**Background**

Players who have outgrown a beginner's yo-yo want one for string tricks. It has to spin for a long time at the end of its string, stay down when tugged, and come back only when the player feeds a second strand into the gap (a bind). We want a ball-bearing yo-yo for them that sells through toy and skill-toy shops at about 25 dollars.

**Goals**

- The string is easy to land on: the opening between the rims is at least 35 mm wide.
- It fits the hand and a small pouch: at most 62 mm in diameter and 50 mm wide.
- It weighs 55 to 75 g without string, with as much of that as practical near the rim.
- A single taut strand runs free; a bind grips.
- The player opens and closes it by hand, without tools, to clear a knot.
- Bearing, pads and any fastening that wears can be replaced.
- It comes in several colourways from the same tools.

**Constraints**

- Volume: 20,000 a year.
- Cost: under 8 dollars each, assembled and packed.
- Bearing: standard size C, 6.35 mm bore, 12.7 mm outside, 4.76 mm wide.
- Response pads: standard, 19 mm outside, 14.5 mm inside, 1 mm thick.
- String: twisted polyester, 1.2 mm thick, about 1 m long.
- Spin: up to 8,000 rpm, without vibration that the player can feel.
- Snatch at the end of a throw: 40 N on the string.
- Closing torque by hand: 0.3 to 0.6 N m. Overtightening to 2 N m must not break anything.
- Drops: after a fall of 1 m onto a hard floor it stays whole and plays again, if need be after closing it again by hand.

# The design

**1. What the loads amount to**

- **Spin is mild.** At 8,000 rpm (838 rad/s) a 28 mm radius moves at 23.5 m/s. Hoop stress in a plastic rim is 1,200 kg/m³ × 23.5² = 0.7 MPa. Balance matters more than strength.
- **Closing is the steady load.** An M4 thread gives about T / (0.2 × 4 mm): 750 N at 0.6 N m and 2,500 N at 2 N m.
- **Drops are the shock.** A 1 m fall stopped within 1 mm means about 1,000 g on every loose piece.

**2. Plastic bodies, metal near the rim**

Turned aluminium bodies are the obvious choice for long spin. But each half would start as a 56 mm bar 19.7 mm long, which is 131 g, and about three quarters would become chips. The 8 dollar aim rules that out.

All-plastic is cheapest. At the size chosen here it weighs 54 g, just too light. A larger one would reach 55 g, but with less of its weight near the rim.

I take moulded polycarbonate halves, for toughness in drops, with a metal ring in each outer cup. The yo-yo is 56 mm across, 44 mm wide and 66 g.

**3. Aluminium for the rings**

Each ring has 3.9 cm³ of 6061 aluminium: × 2.7 = 10.5 g. A steel ring of equal mass and depth would be a band 1.4 mm thick, with about 15% more inertia. But it needs plating against rust and cannot be dyed. Anodised aluminium gives the colourways without touching a mould, so I accept the lower inertia.

The ring is 45.58 mm across its seating land and 7 mm deep. Only a 1.8 mm lip reaches in to 33.5 mm; behind it the bore opens to 37.6 mm, which keeps the metal far out.

**4. A V with a crease**

From a flat round the bearing, a cone rises to a crease 51 mm across. A steeper band then runs to the lip, where the opening is 40 mm wide.

A straight cone to the same lip would lie 14.4 mm from the mid-plane at a radius of 22.5 mm. The ring's back is at 12.2 mm there and would break through. The crease makes room for it.

**5. The gap follows from the bearing**

The bearing is 4.76 mm wide and the gap 4.5 mm, so the outer ring enters a recess in each half by 0.13 mm. That little overlap stops the string slipping behind it; a gap over 4.76 mm would have none. The recess is 13.2 mm across, leaving 0.25 mm all round.

The pads lie 0.1 mm below the face, 4.7 mm apart. One centred strand clears each by 1.75 mm; four abreast (4.8 mm) fill the space. A bearing with a hollow track keeps the single strand central.

**6. A joint that opens by hand and wears out cheaply**

A threaded insert in one half would need two different mouldings. A knurled insert also keeps polycarbonate under steady stress, which can crack it, and a worn thread would scrap the half.

Instead, a standard M4 x 20 bolt joins a plain nut. Each half has the same hexagon socket, so one cavity shape makes both. Turning the halves against each other works the thread; 7.2 turns part them (5.04 mm / 0.7 mm). Small tapered ribs hold the head and nut in place when the yo-yo is open.

**7. Metal between plastic and bearing**

If the plastic itself bore on the inner ring through an 8 mm step, 750 N on 15.5 mm² would be 48 MPa, held for months. An aluminium spacer with a 10 mm flange spreads it over 50 mm², or 15 MPa, and its width keeps the half square. The bearing, the two spacers and the depth of their pockets set the gap, so the web's thickness does not affect it.

Head and nut clamp a 2.5 mm web onto that flange. They press harder: 750 N on a full 7 mm bearing face (24 mm²) is 31 MPa, and on the nut's smallest standard face (10.7 mm²) 70 MPa. A metal sleeve would take this load, but then the clamp would no longer hold the half. Polycarbonate yields at about 60 MPa and creeps well below that, so the web needs a wider metal seat under head and nut, which is not in the model yet.

**8. Caps that let go on purpose**

A cap hides each fastener and stops it backing out. It must come off to renew the fastener, so it is not glued. Three snap fingers hold it, and the player pushes it out from behind with the bolt.

**Making it, at 20,000 a year**

- **Halves:** injection moulded in a two-part mould, with a central sprue for balance that is drilled out afterwards. The snap grooves for ring and cap would be undercuts. They are turned, 0.25 mm deep, in one chucking with the faces that ring and cap rest on.
- **Rings:** turned from tube, with seat and bore in one chucking, then anodised and dyed.
- **Caps:** injection moulded in polycarbonate, with the gate on a hidden rib.
- **Spacers:** turned from 7075 bar in one setting.
- **Pads:** die-cut from adhesive-backed silicone.
- **Bought:** bearing, bolt, nut and string.

**Putting it together**

1. Push a spacer into each half.
2. Press in each ring until its bead snaps home.
3. Press the nut into one half and the bolt head into the other, down to the socket floors.
4. Snap in both caps by thumb.
5. Stick the pads into their grooves.
6. Put the bearing on the bolt half's spacer and screw on the nut half.
7. Loop the string round the bearing, spin-test, wind and pack.

**Check against the brief**

| Target | Verdict |
|---|---|
| Opening at least 35 mm | Met: 40 mm |
| At most 62 x 50 mm | Met: 56 x 44 mm |
| 55 to 75 g | Met: 66 g, of which 21 g is in the rings |
| Single strand free | Met for a centred strand: 1.75 mm to each pad; a string pulled askew is to be tested |
| Bind grips | To be tested |
| Opens by hand | Met: 7.2 turns, no tool |
| Replaceable wearing parts | Met by layout; the force to push out a cap, estimated at 45 to 65 N, is to be tested |
| Colourways | Met: dyed rings, same tools |
| Standard bearing and pads | Met: 0.02 mm play on the posts, 0.1 mm on the pads' outside diameter |
| 1 m of string | Met: three strands to a layer, it winds to a radius under 14 mm |
| 8,000 rpm without vibration | Stress is negligible; vibration to be tested |
| 40 N snatch | Met in the spacers: 20 N on each post's 15.7 mm² is 1.3 MPa; the bearing's shock life is to be tested |
| Closing at 0.3 to 0.6 N m | Missed in the web at 0.6 N m: up to 70 MPa against a yield of about 60. The wider seat must cure this, and the clamp left after months of creep is to be worked out with it |
| 2 N m | Bolt met: 2,500 N / 8.78 mm² = 285 MPa, or about 550 MPa combined if it took the whole 2 N m as twist, against 640. Web missed: under a 7 mm bearing face it sees 2,500 N / 24 mm² = 104 MPa (234 MPa under the nut's smallest standard face) and yields locally. The seat under head and nut must be sized for this load before release; the dent and the sockets are then to be tested |
| 1 m drop | Missed: a dead flat landing can unseat a cap. At 45 N the 2.1 g cap lets go once the fall is stopped within 0.45 mm (about 2,200 g). Its three snap fingers, which the model still has at the narrower width, must be made wider before release, to hold more than that landing pulls. The pull has yet to be worked out, and then a width that holds it and still lets the player push the cap out, which will take more than the force estimated above. The rest of the yo-yo is to be drop-tested |
| Under 8 dollars | Not costed; moulded bodies, one half for both sides and standard fasteners serve it |

**Trade-offs I accept**

- Even once head and nut have their wider seat, overtightening may leave a permanent dent in the web, but the gap stays the same and closing again restores the clamp.
- After a 1 m drop on the rim I expect a half to lean by about 0.2 degrees until it is closed again.
- The plastic outside the ring is up to 5 mm thick, against 2.5 mm in the cone. It puts weight at the rim but may show sink marks.
- Turning the grooves adds an operation to every half, in exchange for a simple mould.
- The cap's hidden gate needs a hot tip and ejection from the fixed side, which makes its tool dearer.

design.py (build123d, millimetres) builds the pieces and their assembly, and ends with product, the parts list, where each made piece names the folder of its shop programs. Its other words: bodies: what moves as one, the first standing still; joins: how the copies of a body hold; joints: a tree, each at 0 in the pose drawn; holds_by: the pair that keeps a setting, or hand, or load; stops: copies that meet at the end of a range; cables: drawn only; order: each copy with the way it comes from, and how far; show: about six seconds of the product at work; comes_out: pulls right out; spins: how it spins; yearly: how many are made in a year; spec: the ratings, loads, sizes and flows of such a product.

FILE: design.py
from math import cos, radians, sin, tan

from build123d import *

DIAMETER, WIDTH = 56, 44
GAP = 4.5  # string gap

# Size C yo-yo bearing (R188) with a hollow string track
BEARING_BORE, BEARING_D, BEARING_W = 6.35, 12.7, 4.76
INNER_RING_D, TRACK_DEPTH, BEARING_CORNER = 8.2, 0.3, 0.15

# Axle: an ISO 4017 M4x20 bolt of class 8.8 and an ISO 4032 M4 nut clamp halves and spacers to the bearing
AXLE_D, AXLE_L, PITCH = 4, 20, 0.7
HEX_AF, HEAD_H, NUT_H = 7, 2.8, 3.2

# Standard 19 mm response pad
PAD_D, PAD_BORE, PAD_T = 19, 14.5, 1

# Spacer: the post takes the R188 bore, the step bears on its inner ring only
POST_D, POST_L = BEARING_BORE - 0.02, 2
STEP_D, STEP_H = 8, 0.5
FLANGE_D, FLANGE_T, FLANGE_CHAMFER = 10, 2.1, 0.3
AXLE_HOLE, SPACER_CHAMFER, SPACER_ROOT_R = 4.2, 0.2, 0.2
RELIEF_D, RELIEF_L, RELIEF_RAMP = POST_D - 0.2, 0.3, 0.3  # clears the bearing's corner
SPACER_H = FLANGE_T + STEP_H + POST_L

# Half; each _Z is measured from the middle of the gap
FACE_Z, FLAT_D = GAP / 2, 21  # flat round the pad
CREASE_Z, CREASE_R, BAND_ANGLE = 10.5, 2, 15
LIP_R, CREST_R = 2, 0.6
SEAT_D, RING_Z = 45.5, 19.2
WELL_D, CAP_Z = 33.5, 15.2
WALL, RIB, DRAFT = 2.5, 1.6, 1
BLEND_R, RIB_ROOT_R = 2, 0.6
SEAT_L, CAP_SEAT_D, LEDGE_Z = 3, 33.2, 8.5  # straight seats for cap and hexagon
FLOOR_Z, BOSS_D, BOSS_Z = 6, 13, 12  # hub
POCKET_D, SOCKET_AF, SOCKET_FLARE = FLANGE_D + 0.05, HEX_AF + 0.05, 3
GRIP_D, GRIP_W = FLANGE_D - 0.07, 0.6  # six crush ribs centre the spacer and let it be pulled out
GRIP_AF, GRIP_R, GRIP_TIP_R = 6.7, 0.5, 0.3  # six tapered ones grip any M4 hexagon, 6.78 to 7 across flats
RECESS_D, GROOVE_DEPTH, ROOT_R = BEARING_D + 0.5, PAD_T + 0.1, 0.25
RECESS_Z = BEARING_W / 2 + STEP_H
POCKET_Z = RECESS_Z + FLANGE_T
SOCKET_Z = POCKET_Z + WALL
WEB_HOLE, WEB_CHAMFER = 4.3, 0.3  # ISO 273 fine; head or nut clamps the hub's web flat on the spacer's flange

# Interference and play, on the diameter
RING_FIT, CAP_PLAY, PAD_PLAY = 0.08, 0.1, 0.1

# Ring and cap snap into turned grooves of the half, whose flanks draw them down onto their shoulders
UNDERCUT, CREST_L, LEAD_ANGLE = 0.25, 0.4, 20

# Weight ring
RING_D, RING_BORE_R, RING_EDGE_R = SEAT_D + RING_FIT, 1.2, 0.3
RING_H, RING_LIP, RING_RECESS_D = 7, 1.8, 37.6  # depth and hollow back
PILOT_D, RING_CHAMFER, RING_ROOT_R = 45, 0.3, 0.4
LAND_L, BEAD_D, BEAD_ANGLE = 2, RING_D + 0.4, 30  # a smooth land centres it, the bead below holds it

# Cap; it is pushed out from behind with the axle bolt
CAP_D, CAP_EDGE_R = 30, 0.3
CAP_WALL, CAP_GROOVE = 1.2, 1  # wall, and depth of the groove round the face
CAP_H, SKIRT_D = CAP_Z - LEDGE_Z, CAP_SEAT_D - CAP_PLAY
FINGERS, FINGER_ARC, FINGER_L, SLOT_W = 3, 18, CAP_H - CAP_GROOVE - CAP_WALL, 1.2  # snap fingers in the skirt
BARB_D, BARB_Z, BARB_ANGLE, SKIRT_LEAD = CAP_SEAT_D + 0.4, 0.8, 45, 0.2
CATCH_Z, BARB_NIP = 1.2, 0.05  # the groove's flank above the ledge, and how far the barbs are sprung against it
NOTCH_R = 0.4  # roots of the fingers' slots
GATE_R, GATE_RIB_W = 14.2, 1.2  # a rib inside the skirt carries the gate clear of the ledge; there are three, for balance
COLLAR_D, COLLAR_BORE, STOP_Z = 6.6, 4.6, SOCKET_Z + NUT_H + 0.2  # stands behind nut or bolt head

# Twisted polyester string, about 950 long, wound three turns to a layer
STRING_D, TURNS, FINGER_LOOP_D = 1.2, 15, 18

CENTRE = [0, 0, DIAMETER / 2]
UP = (Align.CENTER, Align.CENTER, Align.MIN)


def slope(angle):
    return tan(radians(angle))


def corners(sketch, *points):
    """The corners of a sketch that lie nearest to the points."""
    return [sketch.vertices().sort_by_distance((*point, 0))[0] for point in points]


def snap_groove(d, z, angle):
    """A groove in a bore: its holding flank, which starts at z, and its floor."""
    floor, top = d / 2 + UNDERCUT, z - UNDERCUT / slope(angle)
    return [(d / 2, z), (floor, top), (floor, top - CREST_L)]


def ring_groove():
    """The groove for the ring's bead, down to where it runs out."""
    points = snap_groove(SEAT_D, RING_Z - LAND_L, BEAD_ANGLE)
    return [*points, (SEAT_D / 2, points[-1][1] - UNDERCUT / slope(LEAD_ANGLE))]


def cap_groove():
    """The groove for the cap's barbs, down to the ledge."""
    return [*snap_groove(CAP_SEAT_D, LEDGE_Z + CATCH_Z, BARB_ANGLE), (CAP_SEAT_D / 2, LEDGE_Z)]


def bead():
    """The ring's outside from its land down to its pilot."""
    top = -LAND_L - (BEAD_D - RING_D) / 2 / slope(BEAD_ANGLE)
    foot = top - CREST_L - (BEAD_D - PILOT_D) / 2 / slope(LEAD_ANGLE)
    return [(RING_D / 2, -LAND_L), (BEAD_D / 2, top), (BEAD_D / 2, top - CREST_L), (PILOT_D / 2, foot)]


def make_half():
    crest = (DIAMETER / 2 - LIP_R, WIDTH / 2)
    band = (crest[0] + LIP_R * cos(radians(BAND_ANGLE)), crest[1] - LIP_R - LIP_R * sin(radians(BAND_ANGLE)))
    crease = (band[0] - (band[1] - CREASE_Z) * slope(BAND_ANGLE), CREASE_Z)
    flat = (FLAT_D / 2, FACE_Z)
    cone = (CREASE_Z - FACE_Z) / (crease[0] - flat[0])
    inside_z = FACE_Z + WALL * (1 + cone**2) ** 0.5

    def inside(r):
        """A point on the cup's side of the cone."""
        return r, inside_z + (r - flat[0]) * cone

    shoulder_z = RING_Z - RING_LIP
    taper = RING_H * slope(DRAFT)
    pocket = [inside(SEAT_D / 2 - taper), inside(WELL_D / 2 + RIB + taper)]
    ledge = (SKIRT_D / 2 - CAP_WALL, LEDGE_Z)
    ledge_foot = inside(ledge[0] - RIB_ROOT_R)
    floor = (flat[0] + (FLOOR_Z - inside_z) / cone, FLOOR_Z)
    boss_foot = (BOSS_D / 2 + (BOSS_Z - FLOOR_Z) * slope(DRAFT), FLOOR_Z)
    with BuildPart() as half:
        with BuildSketch(Plane.XZ) as section:
            with BuildLine():
                Polyline((0, BOSS_Z), (0, FACE_Z), flat, crease, band)
                RadiusArc(band, crest, -LIP_R)
                Polyline(
                    crest, (SEAT_D / 2, RING_Z), *ring_groove(), *pocket,  # ring seat and pocket
                    (WELL_D / 2 + RIB, shoulder_z), (WELL_D / 2, shoulder_z),  # shoulder under the ring
                    (CAP_SEAT_D / 2, LEDGE_Z + SEAT_L), *cap_groove(), ledge, ledge_foot,  # cap seat
                    floor, boss_foot, (BOSS_D / 2, BOSS_Z), (0, BOSS_Z),  # hub
                )
            make_face()
            fillet(corners(section, crease), CREASE_R)
            fillet(corners(section, crest), CREST_R)
            fillet(corners(section, flat, floor, boss_foot), BLEND_R)
            fillet(corners(section, ledge_foot, *pocket), RIB_ROOT_R)
            fillet(corners(section, *cap_groove()[1:], *ring_groove()[1:-1]), ROOT_R)
        revolve(axis=Axis.Z)
        # Pad groove
        with BuildSketch(Plane.XY.offset(FACE_Z)):
            Circle((PAD_D + PAD_PLAY) / 2)
            Circle((PAD_BORE - PAD_PLAY) / 2, mode=Mode.SUBTRACT)
        extrude(amount=GROOVE_DEPTH, mode=Mode.SUBTRACT)
        # Bearing recess and spacer pocket
        for d, z in (RECESS_D, RECESS_Z), (POCKET_D, POCKET_Z):
            with BuildSketch(Plane.XZ) as bore:
                Rectangle(d / 2, z, align=Align.MIN)
                fillet(corners(bore, (d / 2, z)), ROOT_R)
            revolve(axis=Axis.Z, mode=Mode.SUBTRACT)
        # Socket for the M4 hexagon, with a flared entrance that lines it up
        with BuildSketch(Plane.XY.offset(SOCKET_Z)):
            RegularPolygon(SOCKET_AF / 2, 6, major_radius=False)
        extrude(amount=SEAT_L, mode=Mode.SUBTRACT)
        with BuildSketch(Plane.XY.offset(SOCKET_Z + SEAT_L)):
            RegularPolygon(SOCKET_AF / 2, 6, major_radius=False)
        extrude(amount=BOSS_Z - SOCKET_Z - SEAT_L, taper=-SOCKET_FLARE, mode=Mode.SUBTRACT)
        # Crush ribs in pocket and socket
        with BuildSketch(Plane.XY.offset(RECESS_Z)):
            with PolarLocations(POCKET_D / 2, 6):
                Rectangle(GRIP_W, GRIP_W)
            Circle(GRIP_D / 2, mode=Mode.SUBTRACT)
        extrude(amount=FLANGE_T)
        with Locations((0, 0, SOCKET_Z)), PolarLocations(GRIP_AF / 2 + GRIP_R, 6, start_angle=30):
            Cone(GRIP_R, GRIP_TIP_R, SEAT_L, align=UP)
        # Hole for the axle
        Hole(WEB_HOLE / 2)
        with Locations((0, 0, POCKET_Z)):
            Cone(WEB_HOLE / 2 + WEB_CHAMFER, WEB_HOLE / 2, WEB_CHAMFER, align=UP, mode=Mode.SUBTRACT)
    return half.part


def make_ring():
    """The show face lies at z = 0, the ring below it."""
    bore, edge, root = (WELL_D / 2, 0), (RING_D / 2, 0), (RING_RECESS_D / 2, -RING_LIP)
    back = [(RING_RECESS_D / 2, -RING_H), (PILOT_D / 2, -RING_H)]
    with BuildPart() as ring:
        with BuildSketch(Plane.XZ) as section:
            Polygon(bore, (WELL_D / 2, -RING_LIP), root, *back, *bead()[::-1], edge, align=None)
            fillet(corners(section, bore), RING_BORE_R)
            fillet(corners(section, edge), RING_EDGE_R)
            fillet(corners(section, root), RING_ROOT_R)
            chamfer(corners(section, *back), RING_CHAMFER)
        revolve(axis=Axis.Z)
    return ring.part


def notch(width, height):
    """A drafted cut through the cap's skirt, with round roots."""
    with BuildPart() as cut:
        with BuildSketch(Plane.YZ) as outline:
            Trapezoid(width, height, 90 - DRAFT, align=(Align.CENTER, Align.MIN))
            fillet(outline.vertices().group_by(Axis.Y)[-1], NOTCH_R)
        extrude(amount=CAP_WALL, both=True)
    return cut.part


def make_cap():
    """A raised disc on a skirt, which stands on z = 0."""
    skirt, step_z, taper = SKIRT_D / 2, CAP_H - CAP_GROOVE, CAP_H * slope(DRAFT)
    edge, toe, inner = (CAP_D / 2, CAP_H), (skirt - SKIRT_LEAD, 0), skirt - CAP_WALL
    groove = [(skirt - (step_z - BARB_Z) * slope(DRAFT), step_z), (CAP_D / 2 + taper, step_z)]
    under_z, stop_z = CAP_H - CAP_WALL, STOP_Z - LEDGE_Z
    under = [(CAP_D / 2 - CAP_WALL, under_z), (CAP_D / 2 - CAP_WALL + taper, FINGER_L), (inner - taper, FINGER_L)]
    spread = (under_z - stop_z) * slope(DRAFT)
    collar = [(COLLAR_BORE / 2 - spread, under_z), (COLLAR_BORE / 2, stop_z), (COLLAR_D / 2, stop_z), (COLLAR_D / 2 + spread, under_z)]
    flank_z = CATCH_Z + BARB_NIP - (BARB_D - CAP_SEAT_D) / 2 / slope(BARB_ANGLE)
    with BuildPart() as cap:
        with BuildSketch(Plane.XZ) as section:
            Polygon((0, CAP_H), (0, under_z), *collar, *under, (inner, 0), toe, (skirt, BARB_Z), *groove, edge, align=None)
            fillet(corners(section, edge, *groove, *under, collar[0], collar[-1]), CAP_EDGE_R)
        revolve(axis=Axis.Z)
        # Snap fingers: a barb between two slots
        for n in range(FINGERS):
            with BuildSketch(Plane.XZ.rotated((0, 0, 360 / FINGERS * n - FINGER_ARC / 2))):
                root = (toe[0], flank_z + (BARB_D / 2 - toe[0]) / slope(BARB_ANGLE))
                Polygon(toe, (BARB_D / 2, BARB_Z), (BARB_D / 2, flank_z), root, align=None)
            revolve(axis=Axis.Z, revolution_arc=FINGER_ARC)
        for side in -1, 1:
            with PolarLocations(skirt - CAP_WALL / 2, FINGERS, start_angle=side * FINGER_ARC / 2):
                add(notch(SLOT_W, FINGER_L), mode=Mode.SUBTRACT)
        # Gate ribs, midway between the fingers
        with BuildSketch(), PolarLocations(GATE_R + GATE_RIB_W / 2, FINGERS, start_angle=180):
            SlotCenterToCenter(GATE_RIB_W, GATE_RIB_W)
        extrude(amount=under_z, taper=-DRAFT / 2)
    return cap.part


def make_spacer():
    """The flange stands on z = 0; the post points up."""
    step_z = FLANGE_T + STEP_H
    mouth, rim, tip = (AXLE_HOLE / 2, 0), (FLANGE_D / 2, 0), (POST_D / 2, SPACER_H)
    roots = [(STEP_D / 2, FLANGE_T), (RELIEF_D / 2, step_z)]
    relief = [(RELIEF_D / 2, step_z + RELIEF_L), (POST_D / 2, step_z + RELIEF_L + RELIEF_RAMP)]
    with BuildPart() as spacer:
        with BuildSketch(Plane.XZ) as section:
            Polygon(
                mouth, rim, (FLANGE_D / 2, FLANGE_T), roots[0],
                (STEP_D / 2, step_z), roots[1], *relief, tip, (AXLE_HOLE / 2, SPACER_H), align=None,
            )
            chamfer(corners(section, mouth, tip), SPACER_CHAMFER)
            chamfer(corners(section, rim), FLANGE_CHAMFER)
            fillet(corners(section, *roots), SPACER_ROOT_R)
        revolve(axis=Axis.Z)
    return spacer.part


def make_pad():
    with BuildPart() as pad:
        with BuildSketch():
            Circle(PAD_D / 2)
            Circle(PAD_BORE / 2, mode=Mode.SUBTRACT)
        extrude(amount=PAD_T)
    return pad.part


def make_inner_ring():
    with BuildPart() as ring:
        Cylinder(INNER_RING_D / 2, BEARING_W)
        Hole(BEARING_BORE / 2)
        chamfer(ring.edges().filter_by(GeomType.CIRCLE).group_by(SortBy.RADIUS)[0], BEARING_CORNER)
    return ring.part


def make_outer_ring():
    # Balls, cage and shields are one solid with the outer ring
    bore, rim, side, track = INNER_RING_D / 2 + 0.1, BEARING_D / 2, BEARING_W / 2, BEARING_W / 2 - 0.4
    with BuildPart() as ring:
        with BuildSketch(Plane.XZ):
            with BuildLine():
                Polyline((rim, track), (rim, side), (bore, side), (bore, -side), (rim, -side), (rim, -track))
                ThreePointArc((rim, -track), (rim - TRACK_DEPTH, 0), (rim, track))
            make_face()
        revolve(axis=Axis.Z)
    return ring.part


def hexagon(height):
    """An M4 hexagon with chamfered corners, on z = 0."""
    with BuildPart() as blank:
        Cylinder(HEX_AF / 2 + 0.6, height, align=UP)
        chamfer(blank.edges().filter_by(GeomType.CIRCLE), 0.55)
        with BuildSketch():
            RegularPolygon(HEX_AF / 2, 6, major_radius=False)
        extrude(amount=height, mode=Mode.INTERSECT)
    return blank.part


def make_bolt():
    with BuildPart() as bolt:
        Cylinder(AXLE_D / 2, AXLE_L, align=(Align.CENTER, Align.CENTER, Align.MAX))
        chamfer(bolt.edges().sort_by(Axis.Z)[0], 0.45)
        add(hexagon(HEAD_H))
    return bolt.part


def make_nut():
    with BuildPart() as nut:
        add(hexagon(NUT_H))
        Hole(AXLE_D / 2)
    return nut.part


def string_path():
    """From the bearing's track through the wound layers to the finger loop: points with their directions."""
    path = []
    for step in range(TURNS * 8 + 1):
        a, turn = radians(45 * step), step / 8
        r = BEARING_D / 2 - TRACK_DEPTH + STRING_D / 2 + STRING_D * max(turn - 1, 0) / 3
        y = STRING_D * sin(radians(60 * max(turn - 1, 0)))
        path.append(([r * cos(a), y, DIAMETER / 2 - r * sin(a)], [-sin(a), 0, -cos(a)]))
    loop = FINGER_LOOP_D / 2
    for step in range(9):
        a = radians(45 * step)
        path.append(([r + loop - loop * cos(a), STRING_D * (1 - step / 8), loop + STRING_D - loop * sin(a)], [sin(a), 0, -cos(a)]))
    return [["string", point, way] for point, way in path]


if __name__ == "__main__":
    sides = front, back = [Pos(*CENTRE) * Rot(angle, 0, 0) for angle in (90, -90)]
    half, ring, cap, spacer, pad = make_half(), make_ring(), make_cap(), make_spacer(), make_pad()
    assembly = Compound(children=[
        *[side * half for side in sides],  # Half
        *[side * Pos(0, 0, RING_Z) * ring for side in sides],  # Weight ring
        *[side * Pos(0, 0, LEDGE_Z) * cap for side in sides],  # Cap
        *[side * Pos(0, 0, POCKET_Z) * Rot(180, 0, 0) * spacer for side in sides],  # Spacer
        *[side * Pos(0, 0, FACE_Z + GROOVE_DEPTH - PAD_T) * pad for side in sides],  # Response pad
        front * Pos(0, 0, SOCKET_Z) * make_nut(),  # Nut-1
        back * Pos(0, 0, SOCKET_Z) * make_bolt(),  # Axle bolt-1
        front * make_inner_ring(),  # Bearing inner ring-1
        front * make_outer_ring(),  # Bearing outer ring-1
    ])

BEARING = "ball bearing R188 6.35 x 12.7 x 4.76, string-centring, shielded"
UNSCREW = round((AXLE_L - 2 * SOCKET_Z) / PITCH * 360)  # until the nut leaves the bolt


def half_steps(n, fastener, out):
    """Builds up one half; out is the way along y that its cup faces."""
    cup, gap = [0, out, 0], [0, -out, 0]
    return [
        {"put": [f"Half-{n}"]},
        {"put": [f"Spacer-{n}"], "from": gap, "travel": 25},
        {"put": [f"Weight ring-{n}"], "from": cup, "travel": 15},
        {"put": [fastener], "from": cup, "travel": 40},
        {"put": [f"Cap-{n}"], "from": cup, "travel": 20},
        {"put": [f"Response pad-{n}"], "from": gap, "travel": 20},
    ]


product = {
    "name": "Yo-yo with weight rings",
    "yearly": 20000,
    "pieces": {
        "Half": {"folder": "half", "material": "PC", "finish": "black plastic"},
        "Weight ring": {"folder": "weight_ring", "material": "aluminium 6061-T6", "finish": "gold anodised"},
        "Cap": {"folder": "cap", "material": "PC", "finish": "black plastic"},
        "Spacer": {"folder": "spacer", "material": "aluminium 7075-T6", "finish": "aluminium"},
        "Response pad": {"folder": "response_pad", "material": "silicone", "finish": "white rubber"},
        "Axle bolt": {"bought": f"ISO4017 M{AXLE_D}x{AXLE_L}"},
        "Nut": {"bought": f"ISO4032 M{AXLE_D}"},
        "Bearing inner ring": {"bought": BEARING, "material": "stainless steel 420", "finish": "stainless steel", "grams": 0.6},
        "Bearing outer ring": {"bought": BEARING, "material": "stainless steel 420", "finish": "stainless steel", "grams": 1.5},
    },
    "bodies": {
        "bolt half": ["Half-2", "Weight ring-2", "Cap-2", "Spacer-2", "Response pad-2", "Axle bolt-1", "Bearing inner ring-1"],
        "nut half": ["Half-1", "Weight ring-1", "Cap-1", "Spacer-1", "Response pad-1", "Nut-1"],
        "string": ["Bearing outer ring-1"],
    },
    "joins": [
        *[[f"{piece}-{n}", f"Half-{n}", "snap"] for piece in ("Weight ring", "Cap") for n in (1, 2)],
        *[[f"Spacer-{n}", f"Half-{n}", "press"] for n in (1, 2)],
        *[[f"Response pad-{n}", f"Half-{n}", "glue"] for n in (1, 2)],  # a peel-off adhesive backing, not liquid glue
        ["Nut-1", "Half-1", "press"],
        ["Axle bolt-1", "Half-2", "press"],
    ],
    "joints": [
        {"name": "bearing", "type": "hinge", "on": "bolt half", "moves": "string", "at": CENTRE, "axis": [0, 1, 0]},
        {"name": "unscrew", "type": "screw", "on": "bolt half", "moves": "nut half", "at": CENTRE, "axis": [0, -1, 0],
         "pitch": PITCH, "range": [0, UNSCREW], "comes_out": True, "holds_by": ["Nut-1", "Axle bolt-1"]},
    ],
    "stops": [{"joint": "unscrew", "at": 0, "between": ["Spacer-1", "Bearing inner ring-1"]}],
    "spins": {"axis": [0, 1, 0], "at": CENTRE},
    "cables": [{"d": STRING_D, "finish": "white plastic", "through": string_path()}],
    "order": [
        *half_steps(2, "Axle bolt-1", 1),
        {"put": ["Bearing inner ring-1", "Bearing outer ring-1"], "from": [0, -1, 0], "travel": 20},
        {"group": "nut half", "steps": half_steps(1, "Nut-1", -1)},
        {"put": ["@nut half"], "from": [0, -1, 0], "travel": 20},
    ],
    "show": [
        {"move": {"spin": 1440, "bearing": -1440}, "seconds": 3, "steady": True},
        {"move": {"unscrew": UNSCREW}, "seconds": 1.5},
        {"move": {"unscrew": 0}, "seconds": 1.5},
    ],
    "spec": {
        "size": [DIAMETER, WIDTH, DIAMETER],
        "grams": 66,
        "loads": [
            {"on": "Bearing outer ring-1", "newtons": 40, "way": [0, 0, 1], "at": CENTRE},  # snatch of the string
            {"joint": "unscrew", "newton_metres": 2},  # overtightened by hand; it closes at 0.6
        ],
    },
}
